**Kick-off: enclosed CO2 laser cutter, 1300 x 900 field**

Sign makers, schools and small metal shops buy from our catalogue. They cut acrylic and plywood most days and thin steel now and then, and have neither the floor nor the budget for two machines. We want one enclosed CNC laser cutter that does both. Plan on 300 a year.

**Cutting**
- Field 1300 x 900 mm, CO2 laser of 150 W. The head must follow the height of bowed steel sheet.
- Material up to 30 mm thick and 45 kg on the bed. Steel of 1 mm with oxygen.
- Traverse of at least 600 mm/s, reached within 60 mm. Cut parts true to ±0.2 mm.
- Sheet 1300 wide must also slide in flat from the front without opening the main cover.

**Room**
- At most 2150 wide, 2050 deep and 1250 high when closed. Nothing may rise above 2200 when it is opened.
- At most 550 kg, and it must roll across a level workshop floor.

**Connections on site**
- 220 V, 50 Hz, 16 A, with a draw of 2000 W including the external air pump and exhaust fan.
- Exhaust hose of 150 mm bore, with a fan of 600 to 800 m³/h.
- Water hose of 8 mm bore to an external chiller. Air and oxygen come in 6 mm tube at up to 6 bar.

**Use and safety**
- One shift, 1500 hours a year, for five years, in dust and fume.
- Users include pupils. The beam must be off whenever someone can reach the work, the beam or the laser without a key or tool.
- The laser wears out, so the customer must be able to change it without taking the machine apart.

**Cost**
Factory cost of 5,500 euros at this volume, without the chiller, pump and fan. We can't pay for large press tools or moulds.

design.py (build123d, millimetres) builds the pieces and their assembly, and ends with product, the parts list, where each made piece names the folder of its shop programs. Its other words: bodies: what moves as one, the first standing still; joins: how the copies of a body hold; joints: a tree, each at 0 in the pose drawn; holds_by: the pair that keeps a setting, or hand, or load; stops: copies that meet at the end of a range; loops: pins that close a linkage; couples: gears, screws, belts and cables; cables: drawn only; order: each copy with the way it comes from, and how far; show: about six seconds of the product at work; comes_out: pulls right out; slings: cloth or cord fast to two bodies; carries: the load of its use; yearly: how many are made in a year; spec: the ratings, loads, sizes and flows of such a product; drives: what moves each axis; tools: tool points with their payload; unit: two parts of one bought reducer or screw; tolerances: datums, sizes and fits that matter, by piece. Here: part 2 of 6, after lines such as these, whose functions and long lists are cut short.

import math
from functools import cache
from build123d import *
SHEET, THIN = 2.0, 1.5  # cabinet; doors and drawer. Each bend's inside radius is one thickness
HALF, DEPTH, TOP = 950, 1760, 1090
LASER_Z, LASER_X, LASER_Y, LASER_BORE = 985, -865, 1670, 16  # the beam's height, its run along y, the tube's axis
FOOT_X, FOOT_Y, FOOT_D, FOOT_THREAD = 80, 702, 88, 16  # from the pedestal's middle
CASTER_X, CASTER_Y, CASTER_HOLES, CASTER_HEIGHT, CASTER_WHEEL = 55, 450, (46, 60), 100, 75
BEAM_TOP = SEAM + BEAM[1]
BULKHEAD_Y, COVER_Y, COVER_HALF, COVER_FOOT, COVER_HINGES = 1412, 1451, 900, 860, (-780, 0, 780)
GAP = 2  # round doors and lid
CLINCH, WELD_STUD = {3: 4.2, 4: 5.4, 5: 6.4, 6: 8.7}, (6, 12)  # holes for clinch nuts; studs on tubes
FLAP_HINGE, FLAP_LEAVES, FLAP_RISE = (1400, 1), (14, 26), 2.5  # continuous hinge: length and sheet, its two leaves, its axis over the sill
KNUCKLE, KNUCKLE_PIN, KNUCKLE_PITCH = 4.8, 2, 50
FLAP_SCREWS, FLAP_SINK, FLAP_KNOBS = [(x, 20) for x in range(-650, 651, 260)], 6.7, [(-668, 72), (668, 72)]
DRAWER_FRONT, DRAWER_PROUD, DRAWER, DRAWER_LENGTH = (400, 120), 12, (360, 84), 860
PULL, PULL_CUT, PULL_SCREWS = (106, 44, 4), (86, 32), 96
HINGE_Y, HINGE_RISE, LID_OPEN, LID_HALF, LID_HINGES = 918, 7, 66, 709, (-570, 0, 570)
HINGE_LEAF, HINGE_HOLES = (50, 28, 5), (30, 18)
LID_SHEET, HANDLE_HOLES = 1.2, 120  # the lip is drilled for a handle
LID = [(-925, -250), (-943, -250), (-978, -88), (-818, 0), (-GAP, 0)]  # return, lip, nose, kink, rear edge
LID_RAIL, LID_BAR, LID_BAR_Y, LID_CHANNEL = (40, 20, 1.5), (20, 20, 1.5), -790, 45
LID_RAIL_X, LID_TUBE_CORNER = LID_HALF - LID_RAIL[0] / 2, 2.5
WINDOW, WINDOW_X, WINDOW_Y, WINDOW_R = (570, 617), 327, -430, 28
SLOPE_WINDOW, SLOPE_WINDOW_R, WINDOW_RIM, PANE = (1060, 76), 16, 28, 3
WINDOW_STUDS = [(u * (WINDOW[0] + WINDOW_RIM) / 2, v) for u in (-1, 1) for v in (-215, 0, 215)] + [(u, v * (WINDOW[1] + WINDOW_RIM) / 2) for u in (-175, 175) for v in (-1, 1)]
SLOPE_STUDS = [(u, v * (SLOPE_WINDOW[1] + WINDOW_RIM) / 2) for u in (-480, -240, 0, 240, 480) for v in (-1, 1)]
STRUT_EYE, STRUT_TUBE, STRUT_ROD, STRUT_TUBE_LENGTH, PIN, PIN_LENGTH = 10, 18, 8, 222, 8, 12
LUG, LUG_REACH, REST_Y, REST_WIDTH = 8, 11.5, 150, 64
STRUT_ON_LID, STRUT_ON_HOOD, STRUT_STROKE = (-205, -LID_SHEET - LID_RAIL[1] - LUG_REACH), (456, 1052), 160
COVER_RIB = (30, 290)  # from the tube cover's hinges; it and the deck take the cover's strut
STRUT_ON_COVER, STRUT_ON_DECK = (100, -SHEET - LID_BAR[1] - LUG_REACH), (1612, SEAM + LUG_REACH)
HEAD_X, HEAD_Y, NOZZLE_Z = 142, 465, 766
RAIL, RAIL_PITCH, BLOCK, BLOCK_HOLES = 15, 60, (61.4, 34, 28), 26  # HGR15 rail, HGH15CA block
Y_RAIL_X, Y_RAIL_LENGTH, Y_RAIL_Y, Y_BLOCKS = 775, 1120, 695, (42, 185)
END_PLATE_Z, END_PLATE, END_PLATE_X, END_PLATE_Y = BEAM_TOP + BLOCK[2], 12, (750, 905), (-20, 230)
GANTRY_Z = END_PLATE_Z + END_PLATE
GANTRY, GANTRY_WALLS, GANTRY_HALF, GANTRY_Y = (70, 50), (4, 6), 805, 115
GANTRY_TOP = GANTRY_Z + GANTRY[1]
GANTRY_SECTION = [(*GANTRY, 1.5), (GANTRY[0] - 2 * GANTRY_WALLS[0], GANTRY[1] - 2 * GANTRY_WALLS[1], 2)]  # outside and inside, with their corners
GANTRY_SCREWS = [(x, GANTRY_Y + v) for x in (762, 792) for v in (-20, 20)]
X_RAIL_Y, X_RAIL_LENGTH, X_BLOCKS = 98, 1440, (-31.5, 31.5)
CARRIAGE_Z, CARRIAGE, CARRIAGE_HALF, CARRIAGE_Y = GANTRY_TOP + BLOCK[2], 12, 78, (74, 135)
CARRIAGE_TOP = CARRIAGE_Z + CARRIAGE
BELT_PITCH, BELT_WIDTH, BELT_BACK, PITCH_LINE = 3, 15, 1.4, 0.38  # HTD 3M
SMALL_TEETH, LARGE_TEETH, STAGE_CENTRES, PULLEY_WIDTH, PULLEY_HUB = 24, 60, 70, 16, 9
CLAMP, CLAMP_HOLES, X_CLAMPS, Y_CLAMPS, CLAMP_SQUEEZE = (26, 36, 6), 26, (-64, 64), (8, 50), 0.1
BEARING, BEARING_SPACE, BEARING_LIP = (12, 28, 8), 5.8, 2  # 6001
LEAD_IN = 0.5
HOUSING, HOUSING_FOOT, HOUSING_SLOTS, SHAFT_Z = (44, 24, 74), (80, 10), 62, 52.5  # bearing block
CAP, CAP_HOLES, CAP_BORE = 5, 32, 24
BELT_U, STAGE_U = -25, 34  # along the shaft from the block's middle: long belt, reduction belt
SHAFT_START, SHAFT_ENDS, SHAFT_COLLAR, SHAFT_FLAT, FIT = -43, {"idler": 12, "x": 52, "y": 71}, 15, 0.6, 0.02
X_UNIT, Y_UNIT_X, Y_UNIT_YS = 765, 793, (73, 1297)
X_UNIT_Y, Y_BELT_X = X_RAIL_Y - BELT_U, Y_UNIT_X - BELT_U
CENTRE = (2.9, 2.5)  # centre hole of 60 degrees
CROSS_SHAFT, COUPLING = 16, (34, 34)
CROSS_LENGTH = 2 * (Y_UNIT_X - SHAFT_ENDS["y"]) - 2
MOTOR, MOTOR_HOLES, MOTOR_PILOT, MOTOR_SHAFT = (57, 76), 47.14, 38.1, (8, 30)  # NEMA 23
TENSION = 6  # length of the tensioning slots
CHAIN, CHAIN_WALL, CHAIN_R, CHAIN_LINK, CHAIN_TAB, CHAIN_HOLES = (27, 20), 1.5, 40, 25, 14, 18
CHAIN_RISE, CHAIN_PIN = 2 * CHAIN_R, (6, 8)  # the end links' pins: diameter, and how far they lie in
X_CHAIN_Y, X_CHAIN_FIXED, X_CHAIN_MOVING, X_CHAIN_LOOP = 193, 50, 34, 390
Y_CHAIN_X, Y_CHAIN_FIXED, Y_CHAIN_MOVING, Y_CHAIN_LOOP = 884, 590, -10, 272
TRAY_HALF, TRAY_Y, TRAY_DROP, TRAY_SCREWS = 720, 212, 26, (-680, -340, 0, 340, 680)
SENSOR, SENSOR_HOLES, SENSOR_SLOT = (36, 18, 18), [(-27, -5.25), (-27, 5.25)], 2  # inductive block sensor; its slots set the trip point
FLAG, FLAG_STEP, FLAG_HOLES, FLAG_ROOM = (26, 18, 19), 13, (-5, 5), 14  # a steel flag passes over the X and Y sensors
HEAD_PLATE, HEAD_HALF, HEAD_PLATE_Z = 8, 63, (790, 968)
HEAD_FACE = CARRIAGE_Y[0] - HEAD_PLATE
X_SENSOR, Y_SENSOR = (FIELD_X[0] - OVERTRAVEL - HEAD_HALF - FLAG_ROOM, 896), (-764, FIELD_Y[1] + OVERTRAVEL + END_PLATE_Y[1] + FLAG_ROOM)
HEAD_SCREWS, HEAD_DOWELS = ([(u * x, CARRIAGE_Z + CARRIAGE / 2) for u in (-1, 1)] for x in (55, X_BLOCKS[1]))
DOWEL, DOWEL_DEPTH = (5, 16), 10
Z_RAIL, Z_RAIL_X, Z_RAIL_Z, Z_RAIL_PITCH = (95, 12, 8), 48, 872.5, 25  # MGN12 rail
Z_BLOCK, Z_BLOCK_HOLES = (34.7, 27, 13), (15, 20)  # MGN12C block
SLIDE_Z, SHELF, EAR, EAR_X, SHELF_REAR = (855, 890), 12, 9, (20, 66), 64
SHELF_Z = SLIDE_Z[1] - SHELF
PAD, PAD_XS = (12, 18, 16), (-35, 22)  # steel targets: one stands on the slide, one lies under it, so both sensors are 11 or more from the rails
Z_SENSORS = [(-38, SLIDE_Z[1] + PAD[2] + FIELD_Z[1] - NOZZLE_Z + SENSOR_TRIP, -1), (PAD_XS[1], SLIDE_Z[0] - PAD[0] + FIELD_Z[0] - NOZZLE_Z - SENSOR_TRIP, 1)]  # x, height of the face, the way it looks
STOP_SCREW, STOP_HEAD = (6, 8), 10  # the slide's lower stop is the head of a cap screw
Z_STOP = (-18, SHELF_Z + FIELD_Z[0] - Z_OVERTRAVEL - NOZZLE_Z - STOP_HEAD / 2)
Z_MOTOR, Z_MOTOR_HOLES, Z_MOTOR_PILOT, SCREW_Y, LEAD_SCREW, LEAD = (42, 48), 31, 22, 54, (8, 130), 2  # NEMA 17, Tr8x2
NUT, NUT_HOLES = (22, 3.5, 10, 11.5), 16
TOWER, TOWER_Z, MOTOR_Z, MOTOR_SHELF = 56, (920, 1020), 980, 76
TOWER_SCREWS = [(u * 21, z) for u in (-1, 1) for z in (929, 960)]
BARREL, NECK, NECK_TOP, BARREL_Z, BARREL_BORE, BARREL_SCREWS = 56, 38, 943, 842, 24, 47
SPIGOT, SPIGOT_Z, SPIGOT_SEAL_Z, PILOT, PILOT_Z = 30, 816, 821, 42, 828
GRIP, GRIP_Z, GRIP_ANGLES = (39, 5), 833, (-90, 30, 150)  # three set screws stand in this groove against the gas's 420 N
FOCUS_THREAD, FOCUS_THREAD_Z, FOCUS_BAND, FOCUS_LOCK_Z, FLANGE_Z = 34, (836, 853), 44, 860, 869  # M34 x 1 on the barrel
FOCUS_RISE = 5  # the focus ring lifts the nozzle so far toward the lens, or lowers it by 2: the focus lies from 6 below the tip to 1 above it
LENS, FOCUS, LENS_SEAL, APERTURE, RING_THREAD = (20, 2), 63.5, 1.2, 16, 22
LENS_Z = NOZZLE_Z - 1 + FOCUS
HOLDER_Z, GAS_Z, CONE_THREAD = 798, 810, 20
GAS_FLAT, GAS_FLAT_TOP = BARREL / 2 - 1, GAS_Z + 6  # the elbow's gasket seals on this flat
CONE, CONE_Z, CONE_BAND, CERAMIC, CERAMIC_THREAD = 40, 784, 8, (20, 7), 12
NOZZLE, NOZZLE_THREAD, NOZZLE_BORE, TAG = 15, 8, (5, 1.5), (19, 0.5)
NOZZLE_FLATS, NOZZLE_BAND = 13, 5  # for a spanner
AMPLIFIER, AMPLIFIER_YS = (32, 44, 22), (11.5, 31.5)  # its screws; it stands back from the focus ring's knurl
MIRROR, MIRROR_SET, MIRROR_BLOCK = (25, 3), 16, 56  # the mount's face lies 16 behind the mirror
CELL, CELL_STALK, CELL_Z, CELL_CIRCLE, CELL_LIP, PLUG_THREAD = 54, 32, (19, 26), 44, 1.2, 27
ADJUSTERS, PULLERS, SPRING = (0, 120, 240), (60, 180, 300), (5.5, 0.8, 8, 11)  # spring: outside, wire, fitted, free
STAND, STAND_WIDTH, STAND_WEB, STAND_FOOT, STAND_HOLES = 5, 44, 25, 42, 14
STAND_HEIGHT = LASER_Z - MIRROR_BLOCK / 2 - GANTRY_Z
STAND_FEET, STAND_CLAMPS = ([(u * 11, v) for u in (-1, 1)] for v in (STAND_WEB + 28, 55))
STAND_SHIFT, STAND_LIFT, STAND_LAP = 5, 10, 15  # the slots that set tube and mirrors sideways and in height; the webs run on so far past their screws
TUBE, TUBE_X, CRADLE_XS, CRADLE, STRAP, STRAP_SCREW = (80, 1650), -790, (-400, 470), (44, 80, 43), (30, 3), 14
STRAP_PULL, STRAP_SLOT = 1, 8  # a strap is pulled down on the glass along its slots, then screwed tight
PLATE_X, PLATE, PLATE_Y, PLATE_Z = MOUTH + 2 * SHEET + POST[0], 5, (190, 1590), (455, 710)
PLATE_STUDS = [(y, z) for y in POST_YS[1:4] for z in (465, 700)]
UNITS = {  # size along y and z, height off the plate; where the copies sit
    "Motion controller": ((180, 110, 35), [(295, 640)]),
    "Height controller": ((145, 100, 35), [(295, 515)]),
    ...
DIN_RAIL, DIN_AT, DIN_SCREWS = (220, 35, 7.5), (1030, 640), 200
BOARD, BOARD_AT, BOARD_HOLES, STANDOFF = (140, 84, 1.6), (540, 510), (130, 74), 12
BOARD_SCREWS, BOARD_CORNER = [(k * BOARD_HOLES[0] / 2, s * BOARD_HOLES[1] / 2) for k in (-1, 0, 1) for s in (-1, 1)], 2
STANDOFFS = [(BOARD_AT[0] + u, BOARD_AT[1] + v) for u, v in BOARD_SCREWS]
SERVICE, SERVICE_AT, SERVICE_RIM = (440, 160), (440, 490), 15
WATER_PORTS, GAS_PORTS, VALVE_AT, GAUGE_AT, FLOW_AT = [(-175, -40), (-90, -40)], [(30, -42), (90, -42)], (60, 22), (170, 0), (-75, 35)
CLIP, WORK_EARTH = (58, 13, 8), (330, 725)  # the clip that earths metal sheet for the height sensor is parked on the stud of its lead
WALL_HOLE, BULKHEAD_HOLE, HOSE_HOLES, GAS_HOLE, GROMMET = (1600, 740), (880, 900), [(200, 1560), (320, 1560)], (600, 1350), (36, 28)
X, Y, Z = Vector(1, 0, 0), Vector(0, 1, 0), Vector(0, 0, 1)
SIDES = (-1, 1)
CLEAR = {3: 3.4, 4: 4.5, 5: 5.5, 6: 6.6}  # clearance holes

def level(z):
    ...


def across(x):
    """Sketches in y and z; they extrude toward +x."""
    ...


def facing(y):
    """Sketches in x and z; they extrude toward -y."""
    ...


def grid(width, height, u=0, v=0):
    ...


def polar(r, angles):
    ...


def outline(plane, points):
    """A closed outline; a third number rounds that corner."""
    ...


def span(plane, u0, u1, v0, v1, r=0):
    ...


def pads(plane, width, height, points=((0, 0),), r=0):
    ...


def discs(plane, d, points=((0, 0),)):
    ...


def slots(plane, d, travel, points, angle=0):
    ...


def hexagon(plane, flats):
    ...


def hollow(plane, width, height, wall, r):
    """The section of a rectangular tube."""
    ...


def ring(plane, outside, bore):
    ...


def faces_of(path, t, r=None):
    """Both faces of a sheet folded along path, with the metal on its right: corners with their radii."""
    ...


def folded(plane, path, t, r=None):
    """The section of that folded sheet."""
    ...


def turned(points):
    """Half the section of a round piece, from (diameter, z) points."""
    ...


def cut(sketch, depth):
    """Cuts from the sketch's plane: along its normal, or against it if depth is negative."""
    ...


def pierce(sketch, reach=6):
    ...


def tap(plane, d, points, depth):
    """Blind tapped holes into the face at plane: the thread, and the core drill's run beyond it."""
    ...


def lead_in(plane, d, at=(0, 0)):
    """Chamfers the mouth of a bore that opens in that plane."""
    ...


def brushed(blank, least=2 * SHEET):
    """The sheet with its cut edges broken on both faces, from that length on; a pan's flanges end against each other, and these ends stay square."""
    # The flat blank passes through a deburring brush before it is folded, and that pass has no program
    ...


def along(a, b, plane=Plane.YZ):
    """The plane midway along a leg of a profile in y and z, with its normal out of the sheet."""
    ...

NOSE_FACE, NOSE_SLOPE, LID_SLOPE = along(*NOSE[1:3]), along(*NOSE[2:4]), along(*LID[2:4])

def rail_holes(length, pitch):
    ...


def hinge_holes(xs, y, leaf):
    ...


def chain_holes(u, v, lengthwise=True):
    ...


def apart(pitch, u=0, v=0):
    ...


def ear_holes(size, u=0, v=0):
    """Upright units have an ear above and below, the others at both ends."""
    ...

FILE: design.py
def drawer_front():
    """Origin in the middle of its face, z outward."""
    u, v, bend = DRAWER_FRONT[0] / 2, DRAWER_FRONT[1] / 2, 2 * THIN
    with BuildPart() as part:
        extrude(folded(across(0), [(-v, -DRAWER_PROUD), (-v, 0), (v, 0), (v, -DRAWER_PROUD)], THIN), amount=u - bend, both=True)
        extrude(folded(facing(0), [(-u, -DRAWER_PROUD), (-u, 0), (u, 0), (u, -DRAWER_PROUD)], THIN), amount=v - bend, both=True)
        pierce(pads(level(0), *PULL_CUT, r=2))
        pierce(discs(level(0), CLEAR[3], apart(PULL_SCREWS)))
    return part.part


@cache
def make_drawer_front():
    return brushed(drawer_front(), DRAWER_PROUD)


# ---------------------------------------------------------------- lid: drawn shut, origin on its top face under the hinges' axis
WINDOWS = [(s * WINDOW_X, WINDOW_Y) for s in SIDES]
LID_UNDER = faces_of(LID, LID_SHEET)[1]
LID_MITRE = LID_SLOPE.z_dir.get_angle(Z) / 2
KINK_SET = LID_RAIL[1] / 2 * math.tan(math.radians(LID_MITRE))  # the rails' axes meet so far from the kink
SIDE_RAIL_LENGTH = -GAP - LID_UNDER[3][0] - KINK_SET
SLOPE_RAIL_LENGTH = math.dist(LID_UNDER[2][:2], LID_UNDER[3][:2]) - KINK_SET - 3
CROSS_BAR_LENGTH = 2 * (LID_HALF - LID_RAIL[0])
CENTRE_BAR_LENGTH = -GAP - LID_CHANNEL - LID_BAR_Y - LID_BAR[0] / 2


def lid_skin():
    with BuildPart() as part:
        extrude(folded(across(0), LID, LID_SHEET), amount=LID_HALF, both=True)
        pierce(discs(along(*LID[1:3]), CLEAR[6], apart(HANDLE_HOLES)), 3)
        pierce(pads(level(0), *WINDOW, WINDOWS, WINDOW_R))
        pierce(discs(level(0), 4, [(x + u, y + v) for x, y in WINDOWS for u, v in WINDOW_STUDS]))
        pierce(pads(LID_SLOPE, *SLOPE_WINDOW, r=SLOPE_WINDOW_R), 3)
        pierce(discs(LID_SLOPE, 4, SLOPE_STUDS), 3)
        pierce(discs(level(0), CLINCH[5], hinge_holes(LID_HINGES, 0, -1)))
    return part.part


@cache
def make_lid_skin():
    return brushed(lid_skin())


def lid_tube(section, length, mitre=0):
    """Along y from the origin; a mitred end lies there."""
    with BuildPart() as part:
        extrude(hollow(facing(length), *section, LID_TUBE_CORNER), amount=length + 10)
        split(bisect_by=Plane((0, 0, 0), z_dir=(0, math.cos(math.radians(mitre)), math.sin(math.radians(mitre)))))
    return part.part


@cache
def make_lid_side_rail():
    return lid_tube(LID_RAIL, SIDE_RAIL_LENGTH, LID_MITRE)


@cache
def make_lid_slope_rail():
    return lid_tube(LID_RAIL, SLOPE_RAIL_LENGTH, LID_MITRE)


@cache
def make_lid_cross_bar():
    return lid_tube(LID_BAR, CROSS_BAR_LENGTH)


@cache
def make_lid_centre_bar():
    return lid_tube(LID_BAR, CENTRE_BAR_LENGTH)


@cache
def make_cover_rib():
    return lid_tube(LID_BAR, COVER_RIB[1] - COVER_RIB[0])


def lid_channel():
    half, depth = LID_CHANNEL / 2, LID_RAIL[1]
    with BuildPart() as part:
        extrude(folded(across(0), [(half, 0), (half, -depth), (-half, -depth), (-half, 0)], LID_SHEET), amount=CROSS_BAR_LENGTH / 2, both=True)
        pierce(pads(level(-depth), 56, 20, [(x, 0) for x in LID_HINGES], 2))  # the way to the hinges' nuts
    return part.part


@cache
def make_lid_channel():
    return brushed(lid_channel())


@cache
def make_strut_lug():
    """Origin on the pin's axis, y toward the edge that is welded on."""
    with BuildPart() as part:
        extrude(outline(level(0), [(-20, LUG_REACH), (-10, -11, 6), (10, -11, 6), (20, LUG_REACH)]), amount=LUG)
        pierce(discs(level(0), 6), LUG)
    return part.part


def glazing(window, studs, t, hole, r=None):
    with BuildPart() as part:
        extrude(pads(level(0), window[0] + 2 * WINDOW_RIM, window[1] + 2 * WINDOW_RIM, r=3), amount=t)
        pierce(discs(level(0), hole, studs))
        if r:
            pierce(pads(level(0), *window, r=r))
    return part.part


@cache
def make_pane():
    return glazing(WINDOW, WINDOW_STUDS, PANE, 8)


@cache
def make_slope_pane():
    return glazing(SLOPE_WINDOW, SLOPE_STUDS, PANE, 8)


def retainer(window, studs, r):
    return glazing(window, studs, LID_SHEET, 5, r)


@cache
def make_retainer():
    return brushed(retainer(WINDOW, WINDOW_STUDS, WINDOW_R))


@cache
def make_slope_retainer():
    return brushed(retainer(SLOPE_WINDOW, SLOPE_STUDS, SLOPE_WINDOW_R))


# ---------------------------------------------------------------- belt drives: X and Y share these pieces. Origin under the shaft, which lies along y
BLOCK_OUTLINE = [(HOUSING_FOOT[0] / 2, 0), (HOUSING_FOOT[0] / 2, HOUSING_FOOT[1]), (HOUSING[0] / 2, HOUSING_FOOT[1]), (HOUSING[0] / 2, HOUSING[2], 3)]
BLOCK_OUTLINE += [(-p[0], *p[1:]) for p in BLOCK_OUTLINE[::-1]]
BEARING_US = (BEARING_LIP - HOUSING[1] / 2, BEARING_LIP - HOUSING[1] / 2 + BEARING[2] + BEARING_SPACE)
SCREW_U = PULLEY_WIDTH / 2 + 1 + PULLEY_HUB / 2  # from a pulley's teeth to its set screw


@cache
def make_bearing_block():
    with BuildPart() as part:
        extrude(outline(facing(HOUSING[1] / 2), BLOCK_OUTLINE), amount=HOUSING[1])
        revolve(Plane((0, HOUSING[1] / 2, SHAFT_Z), x_dir=X, z_dir=Y) * turned(
            [(0, 0), (BEARING[1] + 2 * LEAD_IN, 0), (BEARING[1], -LEAD_IN), (BEARING[1], BEARING_LIP - HOUSING[1]), (CAP_BORE, BEARING_LIP - HOUSING[1]), (CAP_BORE, -HOUSING[1]), (0, -HOUSING[1])]),
            Axis((0, 0, SHAFT_Z), Y), mode=Mode.SUBTRACT)
        tap(Plane((0, HOUSING[1] / 2, SHAFT_Z), x_dir=X, z_dir=Y), 4, grid(CAP_HOLES, CAP_HOLES), 9)
        cut(slots(level(0), CLEAR[6], TENSION, [(s * HOUSING_SLOTS / 2, 0) for s in SIDES]), HOUSING_FOOT[1])
    return part.part


@cache
def make_spacer_ring():
    """Lies between the two outer rings."""
    with BuildPart() as part:
        extrude(ring(level(0), BEARING[1] - 0.1, CAP_BORE), amount=BEARING_SPACE)
    return part.part


@cache
def make_bearing_cap():
    with BuildPart() as part:
        extrude(pads(level(0), HOUSING[0], HOUSING[0] - 1, r=3), amount=CAP)
        pierce(discs(level(0), CAP_BORE))
        pierce(discs(level(0), CLEAR[4], grid(CAP_HOLES, CAP_HOLES)))
    return part.part


@cache
def make_motor_plate():
    """Caps the bearings and carries the motor in slots that tension the short belt."""
    with BuildPart() as part:
        extrude(outline(level(0), [(-22, -22, 3), (22, -22, 10), (36, -32, 5), (STAGE_CENTRES + 36, -32, 5), (STAGE_CENTRES + 36, 32, 5), (36, 32, 5), (22, 22, 10), (-22, 22, 3)]), amount=CAP)
        pierce(discs(level(0), CAP_BORE))
        pierce(discs(level(0), CLEAR[4], grid(CAP_HOLES, CAP_HOLES)))
        pierce(slots(level(0), MOTOR_PILOT + 0.4, TENSION, [(STAGE_CENTRES, 0)]))
        pierce(slots(level(0), CLEAR[5], TENSION, grid(MOTOR_HOLES, MOTOR_HOLES, STAGE_CENTRES)))
    return part.part


def shaft_profile(end):
    """Two bearing journals against a collar; the ends are a slip fit for pulleys and couplings."""
    slip, journal, a, b = BEARING[0] - FIT, BEARING[0] + 0.01, BEARING_US[0] + BEARING[2], BEARING_US[1]
    far = [(journal, b + BEARING[2] + 1), (slip, b + BEARING[2] + 1.5), (slip, end - 0.5), (slip - 1, end), (CENTRE[0], end), (0, end - CENTRE[1])] if end > SHAFT_ENDS["idler"] else [(journal, end - 0.5), (journal - 1, end), (0, end)]
    return [(0, SHAFT_START), (slip - 1, SHAFT_START), (slip, SHAFT_START + 0.5), (slip, BEARING_US[0] - 1.5), (journal, BEARING_US[0] - 1), (journal, a),
            (SHAFT_COLLAR, a), (SHAFT_COLLAR, b), (journal, b), *far]


def shaft_flats(end):
    return [BELT_U - SCREW_U] + [STAGE_U + SCREW_U] * (end > SHAFT_ENDS["idler"])


def shaft(end):
    with BuildPart() as part:
        revolve(turned(shaft_profile(end)), Axis.Z)
        cut(pads(across(BEARING[0] / 2 - SHAFT_FLAT), BEARING[0], 6, [(0, u) for u in shaft_flats(end)]), 2)
    return part.part


@cache
def make_idler_shaft():
    return shaft(SHAFT_ENDS["idler"])


@cache
def make_x_shaft():
    return shaft(SHAFT_ENDS["x"])


@cache
def make_y_shaft():
    return shaft(SHAFT_ENDS["y"])


@cache
def make_cross_shaft():
    with BuildPart() as part:
        extrude(discs(level(0), CROSS_SHAFT), amount=CROSS_LENGTH / 2, both=True)
        chamfer(part.edges().filter_by(GeomType.CIRCLE), LEAD_IN)
    return part.part


CLAMP_TEETH = [(k * BELT_PITCH, 0) for k in range(-3, 4)]


@cache
def make_belt_clamp():
    """Its grooves take the teeth of the belt's end."""
    with BuildPart() as part:
        extrude(pads(level(0), *CLAMP[:2], r=2), amount=CLAMP[2])
        cut(pads(level(0), CLAMP[0], BELT_WIDTH + 1), BELT_BACK - CLAMP_SQUEEZE)
        cut(slots(level(0), 2, BELT_WIDTH - 1, CLAMP_TEETH, 90), BELT_BACK + 1.2)
        pierce(discs(level(0), CLEAR[4], [(0, s * CLAMP_HOLES / 2) for s in SIDES]), CLAMP[2])
    return part.part


# ---------------------------------------------------------------- gantry
@cache
def make_gantry_beam():
    """Origin in the middle of its section."""
    top, bottom, front, rear = level(GANTRY[1] / 2), level(-GANTRY[1] / 2), facing(-GANTRY[0] / 2), facing(GANTRY[0] / 2)
    middle = GANTRY_Z + GANTRY[1] / 2
    with BuildPart() as part:
        for (width, height, r), mode in zip(GANTRY_SECTION, (Mode.ADD, Mode.SUBTRACT)):
            extrude(pads(across(0), width, height, r=r), amount=GANTRY_HALF, both=True, mode=mode)
        pierce(discs(top, 4, [(x, X_RAIL_Y - GANTRY_Y) for x in rail_holes(X_RAIL_LENGTH, RAIL_PITCH)]), 7)
        pierce(discs(top, 6, [(a * X_UNIT + b * HOUSING_SLOTS / 2, X_UNIT_Y - GANTRY_Y) for a in SIDES for b in SIDES]), 7)
        pierce(discs(bottom, 6, [(s * x, y - GANTRY_Y) for s in SIDES for x, y in GANTRY_SCREWS]), 7)
        pierce(discs(front, 3, [(X_SENSOR[0] + u, X_SENSOR[1] + v - middle) for u, v in SENSOR_HOLES]), 5)
        pierce(discs(rear, 4, [(x, GANTRY_TOP - TRAY_DROP + 9 - middle) for x in TRAY_SCREWS]), 5)
    return part.part


@cache
def make_end_plate():
    """Origin over the Y rail's middle, abreast of the nozzle; it is turned over for the left side."""
    face, at = level(0), lambda points: [(x - Y_RAIL_X, y) for x, y in points]
    with BuildPart() as part:
        extrude(outline(face, [(*p, 5) for p in at([(END_PLATE_X[0], END_PLATE_Y[0]), (END_PLATE_X[1], END_PLATE_Y[0]), (END_PLATE_X[1], 80), (Y_BELT_X + 12, END_PLATE_Y[1]), (END_PLATE_X[0], END_PLATE_Y[1])])]), amount=END_PLATE)
        cut(discs(face, CLEAR[4], [p for y in Y_BLOCKS for p in grid(BLOCK_HOLES, BLOCK_HOLES, 0, y)]), END_PLATE)
        cut(discs(face, CLEAR[6], at(GANTRY_SCREWS)), END_PLATE)
        cut(discs(face, 4, at([(Y_BELT_X + s * CLAMP_HOLES / 2, y) for y in Y_CLAMPS for s in SIDES])), END_PLATE)
        cut(discs(face, 6, at([(u - LASER_X, v) for u, v in STAND_FEET])), END_PLATE)
        cut(discs(face, 3, at(chain_holes(Y_CHAIN_X, Y_CHAIN_MOVING + CHAIN_TAB / 2, False))), END_PLATE)
        tap(Plane((-Y_SENSOR[0] - Y_RAIL_X, END_PLATE_Y[1], END_PLATE / 2), x_dir=X, z_dir=Y), 3, [(u, 0) for u in FLAG_HOLES], 7)
        for s, y in zip(SIDES, END_PLATE_Y):  # for the buffers
            tap(Plane((Y_UNIT_X - Y_RAIL_X, y, END_PLATE / 2), z_dir=s * Y), 4, [(0, 0)], 8)
    return part.part


@cache
def make_sensor_flag():
    """Origin between its slots, which set the gap; it reaches out along z."""
    with BuildPart() as part:
        extrude(folded(across(0), [(FLAG_STEP, FLAG[0]), (FLAG_STEP, 0), (FLAG_STEP - FLAG[2], 0)], SHEET), amount=FLAG[1] / 2, both=True)
        pierce(slots(level(0), CLEAR[3], 4, [(u, 0) for u in FLAG_HOLES], 90))
    return part.part


@cache
def make_sensor_pad():
    with BuildPart() as part:
        extrude(pads(level(0), *PAD[:2]), amount=PAD[2] / 2, both=True)
    return part.part


TRAY_NUTS = [p for s in SIDES for p in chain_holes(s * (X_CHAIN_FIXED - CHAIN_TAB / 2), X_CHAIN_Y - GANTRY_Y - GANTRY[0] / 2)]
BRACKET_NUTS = [p for s in SIDES for p in chain_holes(s * (X_CHAIN_MOVING - CHAIN_TAB / 2), X_CHAIN_Y)]


def chain_tray():
    """Origin at the top of the beam's rear face."""
    rear = GANTRY_Y + GANTRY[0] / 2
    with BuildPart() as part:
        extrude(folded(across(0), [(0, -TRAY_DROP), (0, 0), (TRAY_Y - rear, 0), (TRAY_Y - rear, 14)], SHEET), amount=TRAY_HALF, both=True)
        pierce(discs(facing(0), CLEAR[4], [(x, 9 - TRAY_DROP) for x in TRAY_SCREWS]))
        pierce(discs(level(0), CLINCH[3], TRAY_NUTS))
    return part.part


@cache
def make_chain_tray():
    return brushed(chain_tray())


BRACKET_SCREWS = [(s * 30, CARRIAGE_Y[1] - 10) for s in SIDES]
CARRIAGE_SCREWS = [p for x in X_BLOCKS for p in grid(BLOCK_HOLES, BLOCK_HOLES, x, X_RAIL_Y)]
X_CLAMP_SCREWS = [(x, X_RAIL_Y + s * CLAMP_HOLES / 2) for x in X_CLAMPS for s in SIDES]


@cache
def make_carriage_plate():
    """Origin level with its underside, on the nozzle's axis."""
    top = level(CARRIAGE)
    with BuildPart() as part:
        extrude(span(level(0), -CARRIAGE_HALF, CARRIAGE_HALF, *CARRIAGE_Y, 3), amount=CARRIAGE)
        cut(discs(top, CLEAR[4], CARRIAGE_SCREWS), -CARRIAGE)
        cut(discs(top, 8, CARRIAGE_SCREWS), -4.5)
        cut(discs(top, 4, X_CLAMP_SCREWS + BRACKET_SCREWS), -CARRIAGE)
        tap(facing(CARRIAGE_Y[0]), 6, [(x, z - CARRIAGE_Z) for x, z in HEAD_SCREWS], 14)
        cut(discs(facing(CARRIAGE_Y[0]), DOWEL[0], [(x, z - CARRIAGE_Z) for x, z in HEAD_DOWELS]), -DOWEL_DEPTH - 2)
        for s in SIDES:  # for the buffers
            tap(Plane((s * CARRIAGE_HALF, X_UNIT_Y, CARRIAGE / 2), z_dir=s * X), 4, [(0, 0)], 8)
    return part.part


@cache
def make_chain_bracket():
    """Takes the moving ends of both X chains; origin on the carriage plate."""
    rise, web = GANTRY_TOP + CHAIN_RISE - CARRIAGE_TOP, CARRIAGE_Y[1] + 6
    with BuildPart() as part:
        extrude(folded(across(0), [(CARRIAGE_Y[1] - 18, SHEET), (web, SHEET), (web, rise), (X_CHAIN_Y + CHAIN[0] / 2 + 2, rise)], SHEET), amount=X_CHAIN_MOVING + 8, both=True)
        pierce(discs(level(0), CLEAR[4], BRACKET_SCREWS))
        pierce(discs(level(rise), CLINCH[3], BRACKET_NUTS))
    return part.part


# ---------------------------------------------------------------- head: x and y count from the nozzle's axis
Z_RAIL_SCREWS = [(s * Z_RAIL_X, Z_RAIL_Z + v) for s in SIDES for v in rail_holes(Z_RAIL[0], Z_RAIL_PITCH)]
EAR_SCREWS = [p for s in SIDES for p in grid(Z_BLOCK_HOLES[1], Z_BLOCK_HOLES[0], s * Z_RAIL_X, Z_RAIL_Z)]
EAR_FACE = HEAD_FACE - Z_BLOCK[2] - EAR
NUT_SCREWS = [(s * NUT_HOLES / 2, SCREW_Y) for s in SIDES]
Z_MOTOR_SCREWS, Z_MOTOR_GRIP = grid(Z_MOTOR_HOLES, Z_MOTOR_HOLES, 0, SCREW_Y), 8
BARREL_HOLES = polar(BARREL_SCREWS / 2, (-135, -45, 90))
MOUNT_WAY = (X + Z).normalized()
HEAD_MIRROR = Plane((0, 0, LASER_Z), x_dir=Y, z_dir=MOUNT_WAY)  # the mirror's face; z points behind it
FLAT_MIRROR = Plane((0, 0, 0), x_dir=Z, z_dir=-X - Y)
MOUNT_CORNER = MIRROR_SET * math.sqrt(2)


@cache
def make_head_plate():
    """Origin in its front face, at floor height."""
    face = facing(0)
    with BuildPart() as part:
        extrude(span(face, -HEAD_HALF, HEAD_HALF, *HEAD_PLATE_Z, 4), amount=-HEAD_PLATE)
        cut(discs(face, CLEAR[6], HEAD_SCREWS), -HEAD_PLATE)
        cut(discs(face, DOWEL[0], HEAD_DOWELS), -HEAD_PLATE)
        cut(discs(face, CLEAR[5], TOWER_SCREWS), -HEAD_PLATE)
        cut(discs(face, STOP_SCREW[0], [Z_STOP]), -HEAD_PLATE)
        cut(discs(face, 3, Z_RAIL_SCREWS + [(x + v, z + way * u) for x, z, way in Z_SENSORS for u, v in SENSOR_HOLES]), -HEAD_PLATE)
        tap(Plane((-HEAD_HALF, HEAD_PLATE / 2, X_SENSOR[1]), x_dir=Z, z_dir=-X), 3, [(u, 0) for u in FLAG_HOLES], 7)
    return part.part


@cache
def make_head_block():
    """Houses mirror 3 and the barrel's neck, and carries the Z motor; origin in the middle of its underside's bore."""
    half, top, shelf, step, mirror_z = TOWER / 2, TOWER_Z[1] - TOWER_Z[0], MOTOR_Z - TOWER_Z[0], HEAD_PLATE_Z[1] - TOWER_Z[0], LASER_Z - TOWER_Z[0]
    mount = Plane((0, 0, mirror_z), x_dir=Y, z_dir=MOUNT_WAY).offset(MIRROR_SET)
    with BuildPart() as part:
        extrude(outline(across(0), [(-half, 0), (HEAD_FACE, 0), (HEAD_FACE, step + 0.5), (MOTOR_SHELF, step + 0.5), (MOTOR_SHELF, shelf), (half, shelf), (half, top), (-half, top)]), amount=half, both=True)
        split(bisect_by=mount, keep=Keep.BOTTOM)
        cut(discs(mount, CELL_STALK + 2), -MIRROR_SET - 3)
        tap(mount, 3, polar(CELL_CIRCLE / 2, PULLERS), 8)
        cut(discs(level(0), NECK + 0.6), step)
        lead_in(level(0), NECK + 0.6)
        cut(discs(level(0), LASER_BORE), mirror_z)
        cut(discs(across(0), LASER_BORE, [(0, mirror_z)]), -half)
        cut(discs(level(0), Z_MOTOR_PILOT + 0.2, [(0, SCREW_Y)]), shelf)
        cut(discs(level(0), CLEAR[3], Z_MOTOR_SCREWS), shelf)
        cut(discs(level(0), 6.2, Z_MOTOR_SCREWS), shelf - Z_MOTOR_GRIP)
        tap(Plane((0, HEAD_FACE, -TOWER_Z[0]), x_dir=-X, z_dir=Y), 5, TOWER_SCREWS, 10)
    return part.part


SLIDE_OUTLINE = [(BARREL / 2, -BARREL / 2, 20), (BARREL / 2, EAR_FACE, 6), (EAR_X[1], EAR_FACE), (EAR_X[1], EAR_FACE + EAR), (BARREL / 2, EAR_FACE + EAR, 6), (BARREL / 2 - 8, SHELF_REAR, 3)]
SLIDE_OUTLINE += [(-p[0], *p[1:]) for p in SLIDE_OUTLINE[::-1]]


@cache
def make_slide():
    """Origin on the shelf's underside, on the barrel's axis."""
    low = SLIDE_Z[0] - SHELF_Z
    with BuildPart() as part:
        extrude(outline(level(0), SLIDE_OUTLINE), amount=SHELF)
        extrude(pads(level(0), EAR_X[1] - EAR_X[0], EAR, [(s * sum(EAR_X) / 2, EAR_FACE + EAR / 2) for s in SIDES]), amount=low)
        cut(discs(level(0), NECK + 0.1), SHELF)
        lead_in(level(SHELF), NUT[2] + 0.2, (0, SCREW_Y))
        lead_in(level(0), NECK + 0.1)
        cut(discs(level(0), NUT[2] + 0.2, [(0, SCREW_Y)]), SHELF)
        cut(discs(level(0), CLEAR[3], BARREL_HOLES + NUT_SCREWS), SHELF)
        cut(discs(facing(EAR_FACE), CLEAR[3], [(x, z - SHELF_Z) for x, z in EAR_SCREWS]), -EAR)
        tap(across(BARREL / 2), 3, [(y, SHELF / 2) for y in AMPLIFIER_YS], 6)
    return part.part


# Round pieces of the head, as (diameter, height) up the outside and down the bore
SEAT_Z, RING_TOP = LENS_Z + LENS[1], LENS_Z - LENS_SEAL
RELIEF_Z, RING_Z, GROOVE_Z = RING_TOP - 1, SPIGOT_Z + 1, GRIP_Z - 2.05
BAND_Z, FOCUS_TOP = FOCUS_THREAD_Z[1] + 2, FLANGE_Z - FOCUS_RISE
SKIRT_Z = BAND_Z - FOCUS_RISE - 1
BARREL_PROFILE = [(RING_THREAD, SPIGOT_Z), (SPIGOT - 1.05, SPIGOT_Z), (SPIGOT - 0.05, SPIGOT_Z + 1), (SPIGOT - 0.05, SPIGOT_SEAL_Z - 1), (SPIGOT - 2.4, SPIGOT_SEAL_Z - 1), (SPIGOT - 2.4, SPIGOT_SEAL_Z + 1),
                  (SPIGOT - 0.05, SPIGOT_SEAL_Z + 1), (SPIGOT - 0.05, FOCUS_THREAD_Z[0]), (FOCUS_THREAD - 1.4, FOCUS_THREAD_Z[0]), (FOCUS_THREAD, FOCUS_THREAD_Z[0] + 0.7),
                  (FOCUS_THREAD, FOCUS_THREAD_Z[1]), (FOCUS_THREAD - 1.6, FOCUS_THREAD_Z[1]), (FOCUS_THREAD - 1.6, BAND_Z), (FOCUS_BAND - 1.1, BAND_Z), (FOCUS_BAND - 0.1, BAND_Z + 0.5), (FOCUS_BAND - 0.1, FLANGE_Z),
                  (BARREL - 1, FLANGE_Z), (BARREL, FLANGE_Z + 0.5), (BARREL, SHELF_Z - 0.5), (BARREL - 1, SHELF_Z), (NECK, SHELF_Z), (NECK, NECK_TOP - 1), (NECK - 2, NECK_TOP),
                  (BARREL_BORE, NECK_TOP), (BARREL_BORE, SEAT_Z + 4), (APERTURE, SEAT_Z + 4), (APERTURE, SEAT_Z), (LENS[0] + 0.2, SEAT_Z), (LENS[0] + 0.2, RELIEF_Z),
                  (RING_THREAD + 0.4, RELIEF_Z), (RING_THREAD + 0.4, RELIEF_Z - 3), (RING_THREAD, RELIEF_Z - 3)]

RING_PROFILE = [(APERTURE, RING_Z), (RING_THREAD - 1.4, RING_Z), (RING_THREAD, RING_Z + 0.7), (RING_THREAD, RELIEF_Z - 0.5), (RING_THREAD - 1, RELIEF_Z), (LENS[0] - 0.2, RELIEF_Z), (LENS[0] - 0.2, RING_TOP), (APERTURE, RING_TOP)]
FOCUS_PROFILE = [(FOCUS_THREAD, PILOT_Z), (PILOT - 1.1, PILOT_Z), (PILOT - 0.1, PILOT_Z + 0.5), (PILOT - 0.1, GROOVE_Z), (GRIP[0], GROOVE_Z), (GRIP[0], GROOVE_Z + GRIP[1]), (PILOT - 0.1, GROOVE_Z + GRIP[1]),
                 (PILOT - 0.1, BARREL_Z), (BARREL - 1, BARREL_Z), (BARREL, BARREL_Z + 0.5), (BARREL, FOCUS_TOP - 0.5), (BARREL - 1, FOCUS_TOP),
                 (FOCUS_BAND + 1, FOCUS_TOP), (FOCUS_BAND, FOCUS_TOP - 0.5), (FOCUS_BAND, SKIRT_Z), (FOCUS_THREAD, SKIRT_Z)]
HOLDER_PROFILE = [(CONE_THREAD, HOLDER_Z), (BARREL - 12, HOLDER_Z), (BARREL, HOLDER_Z + 6), (BARREL, BARREL_Z - 0.5), (BARREL - 1, BARREL_Z), (PILOT + 1, BARREL_Z), (PILOT, BARREL_Z - 1.5),
                  (PILOT, PILOT_Z - 0.5), (SPIGOT + 1.4, PILOT_Z - 0.5), (SPIGOT, PILOT_Z - 2), (SPIGOT, HOLDER_Z + 8), (CONE_THREAD, HOLDER_Z + 8)]
CONE_PROFILE = [(CERAMIC_THREAD, CONE_Z), (CERAMIC[0] + 2, CONE_Z), (CONE, HOLDER_Z - CONE_BAND), (CONE, HOLDER_Z), (CONE_THREAD - 1.6, HOLDER_Z), (CONE_THREAD - 1.6, HOLDER_Z + 2), (CONE_THREAD, HOLDER_Z + 2),
                (CONE_THREAD, HOLDER_Z + 6.3), (CONE_THREAD - 1.4, HOLDER_Z + 7), (CERAMIC_THREAD, HOLDER_Z + 7)]
NOZZLE_TOP = CONE_Z - CERAMIC[1] - TAG[1]
NOZZLE_PROFILE = [(NOZZLE_BORE[1], NOZZLE_Z), (4, NOZZLE_Z), (NOZZLE, NOZZLE_TOP - NOZZLE_BAND), (NOZZLE, NOZZLE_TOP), (NOZZLE_THREAD - 1.2, NOZZLE_TOP), (NOZZLE_THREAD - 1.2, NOZZLE_TOP + 1.5), (NOZZLE_THREAD, NOZZLE_TOP + 1.5),
                  (NOZZLE_THREAD, NOZZLE_TOP + 6), (NOZZLE_THREAD - 1, NOZZLE_TOP + 6.5), (NOZZLE_BORE[0], NOZZLE_TOP + 6.5), (NOZZLE_BORE[0], NOZZLE_Z + 4), (NOZZLE_BORE[1], NOZZLE_Z + 3)]
PROBE_Z = HOLDER_Z - CONE_BAND / 2


def lowered(profile):
    """The profile with its lower end at the origin."""
    return [(d, z - profile[0][1]) for d, z in profile]


def radial(d, angle, z):
    """The plane that touches a round piece of that diameter."""
    way = Vector(*polar(1, [angle])[0])
    return Plane(way * (d / 2) + Z * z, z_dir=way)


@cache
def make_lens_barrel():
    with BuildPart() as part:
        revolve(turned(lowered(BARREL_PROFILE)), Axis.Z)
        tap(level(SHELF_Z - SPIGOT_Z), 3, BARREL_HOLES, 6)
    return part.part


@cache
def make_lens_ring():
    """It stops on the barrel's shoulder with the seal squeezed by a fifth; the gas presses the seal into the corner of lens and bore, and the lens on its seat."""
    with BuildPart() as part:
        revolve(turned(lowered(RING_PROFILE)), Axis.Z)
        cut(pads(level(0), RING_THREAD + 2, 2), 1.5)  # slot for the key
    return part.part


@cache
def make_focus_ring():
    """With its lock screw and the holder's three set screws slackened, a turn moves holder and nozzle 1 toward the lens or away."""
    with BuildPart() as part:
        revolve(turned(lowered(FOCUS_PROFILE)), Axis.Z)
        cut(discs(radial(BARREL, GRIP_ANGLES[0], FOCUS_LOCK_Z - PILOT_Z), 4), -BARREL / 4)
    return part.part


@cache
def make_nozzle_holder():
    with BuildPart() as part:
        revolve(turned(lowered(HOLDER_PROFILE)), Axis.Z)
        for angle in GRIP_ANGLES:
            cut(discs(radial(BARREL, angle, GRIP_Z - HOLDER_Z), 4), -BARREL / 4)
        cut(span(across(-GAS_FLAT), -BARREL / 2, BARREL / 2, 0, GAS_FLAT_TOP - HOLDER_Z), -BARREL / 4)
        cut(discs(radial(BARREL, 180, GAS_Z - HOLDER_Z), 5), -BARREL / 2)
    return part.part


@cache
def make_nozzle_cone():
    with BuildPart() as part:
        revolve(turned(lowered(CONE_PROFILE)), Axis.Z)
        tap(radial(CONE, 0, PROBE_Z - CONE_Z), 4, [(0, 0)], 6)
    return part.part


@cache
def make_nozzle():
    with BuildPart() as part:
        revolve(turned(lowered(NOZZLE_PROFILE)), Axis.Z)
        cut(pads(level(0), NOZZLE, 2, [(0, s * (NOZZLE_FLATS / 2 + 1)) for s in SIDES]), NOZZLE_TOP - NOZZLE_Z)
    return part.part


# ---------------------------------------------------------------- mirrors and tube: a mount's origin is the middle of the mirror's face
PLUG_RELIEF = CELL_Z[1] - 10
CELL_PROFILE = [(MIRROR[0] - 3, -CELL_LIP), (CELL_STALK - 1, -CELL_LIP), (CELL_STALK, 0.5 - CELL_LIP), (CELL_STALK, CELL_Z[0]), (CELL - 1, CELL_Z[0]), (CELL, CELL_Z[0] + 0.5), (CELL, CELL_Z[1] - 0.5), (CELL - 1, CELL_Z[1]),
                (PLUG_THREAD, CELL_Z[1]), (PLUG_THREAD, PLUG_RELIEF + 3), (PLUG_THREAD + 0.4, PLUG_RELIEF + 3), (PLUG_THREAD + 0.4, PLUG_RELIEF), (MIRROR[0] + 0.2, PLUG_RELIEF), (MIRROR[0] + 0.2, 0), (MIRROR[0] - 3, 0)]
PLUG_PROFILE = [(0, MIRROR[1]), (MIRROR[0] - 1.2, MIRROR[1]), (MIRROR[0] - 0.2, MIRROR[1] + 0.5), (MIRROR[0] - 0.2, PLUG_RELIEF + 2), (PLUG_THREAD - 1.4, PLUG_RELIEF + 2), (PLUG_THREAD, PLUG_RELIEF + 2.7), (PLUG_THREAD, CELL_Z[1] - 0.7),
                (PLUG_THREAD - 1.4, CELL_Z[1]), (24, CELL_Z[1]), (24, CELL_Z[1] + 5.5), (23, CELL_Z[1] + 6), (0, CELL_Z[1] + 6)]
MIRROR_OUTLINE = [(MIRROR_BLOCK / 2 * u, MIRROR_BLOCK / 2 * v, 2) for u, v in ((1, -1), (1, 1), (-1, 1))] + [(-MIRROR_BLOCK / 2, MIRROR_BLOCK / 2 - MOUNT_CORNER), (MIRROR_BLOCK / 2 - MOUNT_CORNER, -MIRROR_BLOCK / 2)]
STAND_SCREWS = [(s * STAND_HOLES, 0) for s in SIDES]


@cache
def make_mirror_block():
    """Mirrors 1 and 2: the beam comes in along y and leaves along x."""
    half, mount = MIRROR_BLOCK / 2, FLAT_MIRROR.offset(MIRROR_SET)
    with BuildPart() as part:
        extrude(outline(level(0), MIRROR_OUTLINE), amount=half, both=True)
        cut(discs(mount, CELL_STALK + 2), -MIRROR_SET - 3)
        tap(mount, 3, polar(CELL_CIRCLE / 2, PULLERS), 8)
        cut(discs(across(0), LASER_BORE), half)
        cut(discs(facing(0), LASER_BORE), -half)
        tap(Plane((0, 0, -half), x_dir=X, z_dir=-Z), 4, STAND_SCREWS, 7)
    return part.part


@cache
def make_mirror_cell():
    with BuildPart() as part:
        revolve(turned(CELL_PROFILE), Axis.Z)
        cut(discs(level(CELL_Z[0]), 4, polar(CELL_CIRCLE / 2, ADJUSTERS)), CELL_Z[1])
        cut(discs(level(CELL_Z[0]), 3.6, polar(CELL_CIRCLE / 2, PULLERS)), CELL_Z[1])
    return part.part


@cache
def make_mirror_plug():
    with BuildPart() as part:
        revolve(turned(PLUG_PROFILE), Axis.Z)
    return part.part


@cache
def make_mirror_spring():
    """A compression spring, drawn as the room that it takes when fitted."""
    with BuildPart() as part:
        extrude(ring(level(0), SPRING[0], SPRING[0] - 2 * SPRING[1]), amount=SPRING[2])
    return part.part


@cache
def make_optics_stand():
    """Under mirrors 1 and 2 and both cradles; origin under the middle of the stand's top."""
    with BuildPart() as part:
        extrude(folded(across(0), [(STAND_WEB + STAND, STAND_CLAMPS[0][1] + STAND_LAP), (STAND_WEB + STAND, STAND), (STAND_WEB + STAND_FOOT, STAND)], STAND), amount=STAND_WIDTH / 2, both=True)
        pierce(slots(facing(STAND_WEB), CLEAR[6], STAND_LIFT, STAND_CLAMPS, 90))
        pierce(slots(level(0), 7, STAND_SHIFT, STAND_FEET))
    return part.part


@cache
def make_stand_top():
    """Two screws clamp it to the stand's web at the height that the beam asks; it has the stand's origin."""
    with BuildPart() as part:
        extrude(folded(across(0), [(-20, STAND_HEIGHT), (STAND_WEB, STAND_HEIGHT), (STAND_WEB, STAND_CLAMPS[0][1] - STAND_LAP)], STAND), amount=STAND_WIDTH / 2, both=True)
        pierce(discs(level(STAND_HEIGHT), CLEAR[4], STAND_SCREWS))
        pierce(discs(facing(STAND_WEB), 6, STAND_CLAMPS))
    return part.part


CRADLE_Z = BEAM_TOP + STAND_HEIGHT
VEE_ROOT = LASER_Z - CRADLE_Z - TUBE[0] / 2 / math.cos(math.radians(30))
VEE_HALF = (CRADLE[2] - VEE_ROOT) * math.tan(math.radians(60))
CRADLE_OUTLINE = [(-CRADLE[1] / 2, 0), (CRADLE[1] / 2, 0), (CRADLE[1] / 2, CRADLE[2]), (VEE_HALF, CRADLE[2]), (0, VEE_ROOT, 10), (-VEE_HALF, CRADLE[2]), (-CRADLE[1] / 2, CRADLE[2])]


@cache
def make_cradle():
    """A vee of 120 degrees for the tube, which lies along y here."""
    with BuildPart() as part:
        extrude(outline(facing(0), CRADLE_OUTLINE), amount=CRADLE[0] / 2, both=True)
        tap(Plane((0, 0, 0), x_dir=X, z_dir=-Z), 4, STAND_SCREWS, 12)
        for s in SIDES:
            tap(Plane((s * CRADLE[1] / 2, 0, STRAP_SCREW + 6), z_dir=s * X), 5, [(0, 0)], 13)
    return part.part


@cache
def make_tube_strap():
    """Rubber, stretched over the tube; origin on the tube's axis."""
    r, leg = TUBE[0] / 2, LASER_Z - STRAP_PULL - CRADLE_Z - 6
    with BuildPart() as part:
        extrude(ring(facing(0), 2 * (r + STRAP[1]), 2 * r), amount=STRAP[0] / 2, both=True)
        split(bisect_by=Plane.XY)
        extrude(pads(level(0), STRAP[1], STRAP[0], [(s * (r + STRAP[1] / 2), 0) for s in SIDES]), amount=-leg)
        pierce(slots(across(0), CLEAR[5], STRAP_SLOT, [(0, STRAP_SCREW - leg)], 90), TUBE[0])
    return part.part


# ---------------------------------------------------------------- electrics
VALVE_SCREWS = [(VALVE_AT[0] + s * 45, VALVE_AT[1]) for s in SIDES]
FLOW_SCREWS = [(FLOW_AT[0] + s * 20, FLOW_AT[1]) for s in SIDES]


@cache
def make_electrics_plate():
    """Sketched in the cabinet's y and z."""
    with BuildPart() as part:
        extrude(span(level(0), *PLATE_Y, *PLATE_Z, 5), amount=PLATE)
        pierce(discs(level(0), 8, PLATE_STUDS))
        pierce(discs(level(0), 4, [p for size, spots in UNITS.values() for at in spots for p in ear_holes(size, *at)] + [(DIN_AT[0] + s * DIN_SCREWS / 2, DIN_AT[1]) for s in SIDES]))
        pierce(discs(level(0), CLINCH[3], STANDOFFS))
    return part.part


def service_plate():
    """Water and gas inlets; origin in the middle of its outer face, z into the cabinet."""
    with BuildPart() as part:
        extrude(pads(level(0), *SERVICE, r=5), amount=SHEET)
        pierce(discs(level(0), 5, grid(SERVICE[0] - SERVICE_RIM, SERVICE[1] - SERVICE_RIM)))
        pierce(discs(level(0), 16.4, WATER_PORTS + GAS_PORTS + [GAUGE_AT]))
        pierce(discs(level(0), CLEAR[4], VALVE_SCREWS + FLOW_SCREWS))
    return part.part


@cache
def make_service_plate():
    return brushed(service_plate())


@cache
def make_interlock_board():
    with BuildPart() as part:
        extrude(pads(level(0), *BOARD[:2], r=BOARD_CORNER), amount=BOARD[2])
        pierce(discs(level(0), 3.2, BOARD_SCREWS))
    return part.part


# ---------------------------------------------------------------- standard parts
@cache
def make_cap_screw(d, length):
    head, key = {3: (5.5, 2.5), 4: (7, 3), 5: (8.5, 4), 6: (10, 5)}[d]
    with BuildPart() as part:
        revolve(turned([(0, -length), (0.77 * d, -length), (d, 0.12 * d - length), (d, 0), (head, 0), (head, 0.9 * d), (0.9 * head, d), (0, d)]), Axis.Z)
        cut(hexagon(level(d), key), -0.55 * d)
    return part.part


@cache
def make_button_screw(d, length):
    head, key = {3: (5.7, 2), 4: (7.6, 2.5), 5: (9.5, 3)}[d]
    with BuildPart() as part:
        revolve(turned([(0, -length), (0.77 * d, -length), (d, 0.12 * d - length), (d, 0), (head, 0), (head, 0.08 * d), (0.8 * head, 0.35 * d), (0.42 * head, 0.55 * d), (0, 0.55 * d)]), Axis.Z)
        cut(hexagon(level(0.55 * d), key), -0.33 * d)
    return part.part


@cache
def make_countersunk_screw(d, length):
    with BuildPart() as part:
        revolve(turned([(0, -length), (0.8 * d, -length), (d, 0.1 * d - length), (d, -0.62 * d), (2.24 * d, 0), (0, 0)]), Axis.Z)
        cut(hexagon(level(0), 0.6 * d), -0.44 * d)
    return part.part


@cache
def make_tapping_screw(d, length):
    with BuildPart() as part:
        revolve(turned([(0, -length), (0.2 * d, -length), (d, 0.8 * d - length), (d, 0), (1.9 * d, 0), (1.9 * d, 0.48 * d), (1.27 * d, 0.83 * d), (0, 0.83 * d)]), Axis.Z)
    return part.part


@cache
def make_dowel(d, length):
    with BuildPart() as part:
        extrude(discs(level(0), d), amount=length)
        chamfer(part.edges().filter_by(GeomType.CIRCLE), LEAD_IN)
    return part.part


@cache
def make_set_screw(d, length):
    with BuildPart() as part:
        revolve(turned([(0, -length), (0.77 * d, -length), (d, 0.12 * d - length), (d, 0), (0, 0)]), Axis.Z)
        cut(hexagon(level(0), d / 2), -0.39 * length)
    return part.part


@cache
def make_shoulder_screw(length):
    """ISO 7379; the origin lies in the shoulder."""
    with BuildPart() as part:
        revolve(turned([(0, -11), (5, -11), (6, -10.5), (6, 0), (PIN, 0), (PIN, length), (13, length), (13, length + 5.5), (0, length + 5.5)]), Axis.Z)
        cut(hexagon(level(length + 5.5), 4), -3.3)
    return part.part


@cache
def make_nut(d, flats, height):
    with BuildPart() as part:
        extrude(hexagon(level(0), flats), amount=height)
        revolve(turned([(d, 0), (flats, 0), (1.16 * flats, 0.06 * flats), (1.16 * flats, height - 0.06 * flats), (flats, height), (d, height)]), Axis.Z, mode=Mode.INTERSECT)
    return part.part


@cache
def make_sleeve(bore, outside, height):
    """Washers, spacers, standoffs and bearing rings."""
    with BuildPart() as part:
        extrude(ring(level(0), outside, bore), amount=height)
    return part.part


@cache
def make_disc(d, height):
    """Studs, magnets and mirrors."""
    with BuildPart() as part:
        extrude(discs(level(0), d), amount=height)
    return part.part


@cache
def make_clinch_nut(d):
    shank, (body, height) = CLINCH[d], {3: (6.3, 1.5), 4: (7.9, 2), 5: (8.7, 2), 6: (11, 4)}[d]
    with BuildPart() as part:
        revolve(turned([(d, -0.9), (shank, -0.9), (shank, 0), (body, 0), (body, height), (d, height)]), Axis.Z)
    return part.part


@cache
def make_o_ring(bore, cord):
    with BuildPart() as part:
        Torus((bore + cord) / 2, cord / 2)
    return part.part


@cache
def make_grommet():
    hole, bore = GROMMET
    with BuildPart() as part:
        revolve(turned([(bore, -SHEET - 3), (hole - 2, -SHEET - 3), (hole + 3, -SHEET - 0.5), (hole + 3, -SHEET), (hole, -SHEET), (hole, 0), (hole + 5, 0), (hole + 5, 3, 2), (bore, 3)]), Axis.Z)
    return part.part


# ---------------------------------------------------------------- bought fittings of the cabinet
@cache
def make_foot():
    with BuildPart() as part:
        revolve(turned([(0, 0), (FOOT_D, 0, 2), (FOOT_D, 14, 4), (FOOT_D - 30, 24, 20), (26, 28), (FOOT_THREAD, 28), (FOOT_THREAD, 149), (FOOT_THREAD - 2, 150), (0, 150)]), Axis.Z)
        extrude(hexagon(level(26), 24), amount=16)
    return part.part


AXLE = (22, CASTER_WHEEL / 2 - CASTER_HEIGHT)


@cache
def make_caster_fork():
    with BuildPart() as part:
        extrude(pads(level(0), CASTER_HOLES[0] + 16, CASTER_HOLES[1] + 16, r=6), amount=-3)
        pierce(discs(level(0), 7, grid(*CASTER_HOLES)))
        extrude(discs(level(-3), 52), amount=-14)
        for x in (-17, 14.5):
            extrude(outline(across(x), [(-20, -16), (20, -16), (AXLE[0] + 14, AXLE[1] - 12, 8), (AXLE[0] - 10, AXLE[1] - 12, 8)]), amount=2.5)
        extrude(discs(across(0), 8, [AXLE]), amount=18, both=True)
    return part.part


@cache
def make_caster_wheel():
    r = CASTER_WHEEL
    with BuildPart() as part:
        revolve(turned([(8.1, -14), (22, -14), (26, -9), (r - 16, -9), (r - 12, -14), (r, -14, 4), (r, 14, 4), (r - 12, 14), (r - 16, 9), (26, 9), (22, 14), (8.1, 14)]), Axis.Z)
    return part.part


def hinge_leaf(way, knuckles):
    length, width, t = HINGE_LEAF
    with BuildPart() as part:
        extrude(pads(level(0), length, width - 6.5, [(0, way * (width + 6.5) / 2)], 2), amount=t)
        for x, wide in knuckles:
            extrude(discs(across(x), 12, [(0, HINGE_RISE)]), amount=wide)
            extrude(outline(across(x), [(0, 1), (way * 9, 0), (way * 9, t), (0, HINGE_RISE + 3)]), amount=wide)
        if way > 0:
            extrude(discs(across(0), 5, [(0, HINGE_RISE)]), amount=length / 2, both=True)
        else:
            pierce(discs(across(0), 5.1, [(0, HINGE_RISE)]), length)
        with Locations(level(t)), Locations(*hinge_holes([0], 0, way)):
            CounterSinkHole(CLEAR[5] / 2, 5.6, counter_sink_angle=90)
    return part.part


@cache
def make_fixed_leaf():
    return hinge_leaf(1, [(-25, 12.5), (12.5, 12.5)])


@cache
def make_moving_leaf():
    return hinge_leaf(-1, [(-12.4, 24.8)])


def flap_leaf(way, width):
    """Of the continuous hinge: the fixed leaf lies under its axis, the moving one over it."""
    (length, t), face = FLAP_HINGE, level(way * FLAP_RISE)
    knuckles = [(x + way * KNUCKLE_PITCH / 2, 0) for x in rail_holes(length, 2 * KNUCKLE_PITCH)]
    with BuildPart() as part:
        extrude(span(face, -length / 2, length / 2, FLAP_RISE + 0.5, width), amount=-way * t)
        extrude(pads(face, KNUCKLE_PITCH - 0.2, KNUCKLE, [(x, KNUCKLE / 2) for x, _ in knuckles]), amount=-way * t)
        with Locations(*knuckles):
            Cylinder(KNUCKLE / 2, KNUCKLE_PITCH - 0.2, rotation=(0, 90, 0))
        if way < 0:
            extrude(discs(across(0), KNUCKLE_PIN), amount=length / 2, both=True)
        else:
            pierce(discs(across(0), KNUCKLE_PIN + 0.1), length)
            pierce(discs(face, CLINCH[3], FLAP_SCREWS))
    return part.part


@cache
def make_sill_leaf():
    return flap_leaf(-1, FLAP_LEAVES[0])


@cache
def make_flap_leaf():
    return flap_leaf(1, FLAP_LEAVES[1])


@cache
def make_knob():
    with BuildPart() as part:
        revolve(turned([(0, -6), (4, -6), (4, 0), (10, 0), (10, 4), (20, 6), (20, 13, 2), (0, 13)]), Axis.Z)
    return part.part


@cache
def make_earth_clip():
    """Origin between its jaws."""
    length, spread, width = CLIP
    half = [(-6, 0.5), (-6, 5), (22, 7), (length, spread), (length, spread - 4), (28, 1)]
    with BuildPart() as part:
        extrude(outline(level(0), half + [(u, -v) for u, v in half[::-1]]), amount=width)
        cut(discs(level(0), WELD_STUD[0]), width)
        cut(span(level(0), -6, 16, -0.5, 0.5), width)
    return part.part


LID_AT = Pos(0, HINGE_Y, TOP + HINGE_RISE) * Rot(-LID_OPEN, 0, 0) * Pos(0, 0, -HINGE_RISE)
STRUT_TOP, STRUT_FOOT = (LID_AT * Pos(0, *STRUT_ON_LID)).position, Vector(0, *STRUT_ON_HOOD)
STRUT_OPEN = (STRUT_TOP - STRUT_FOOT).length
STRUT_GUIDE = STRUT_TUBE_LENGTH - 10
COVER_AXIS = Vector(0, COVER_Y, TOP + HINGE_RISE)
COVER_TOP, COVER_HEEL = Vector(0, COVER_Y, TOP) + Vector(0, *STRUT_ON_COVER), Vector(0, *STRUT_ON_DECK)  # the eyes of the tube cover's strut, shut
COVER_ARMS = COVER_TOP - COVER_AXIS, COVER_HEEL - COVER_AXIS
COVER_OPEN = math.degrees(math.acos((sum(a.length**2 for a in COVER_ARMS) - STRUT_OPEN**2) / 2 / math.prod(a.length for a in COVER_ARMS))) - COVER_ARMS[0].get_angle(COVER_ARMS[1])


def strut_half(profile):
    with BuildPart() as part:
        revolve(turned(profile), Axis.Z)
        extrude(discs(across(0), 16), amount=STRUT_EYE / 2, both=True)
        pierce(discs(across(0), PIN + 0.1), STRUT_EYE)
    return part.part


@cache
def make_strut_tube():
    return strut_half([(0, 5), (9, 5), (9, 24), (STRUT_TUBE, 24, 3), (STRUT_TUBE, STRUT_TUBE_LENGTH, 2), (STRUT_ROD + 0.1, STRUT_TUBE_LENGTH), (STRUT_ROD + 0.1, STRUT_GUIDE), (15, STRUT_GUIDE), (15, 30), (0, 30)])


@cache
def make_strut_rod():
    piston = STRUT_OPEN - STRUT_GUIDE
    return strut_half([(0, 5), (9, 5), (9, 22), (STRUT_ROD, 22), (STRUT_ROD, piston), (14.9, piston), (14.9, piston + 10), (0, piston + 10)])
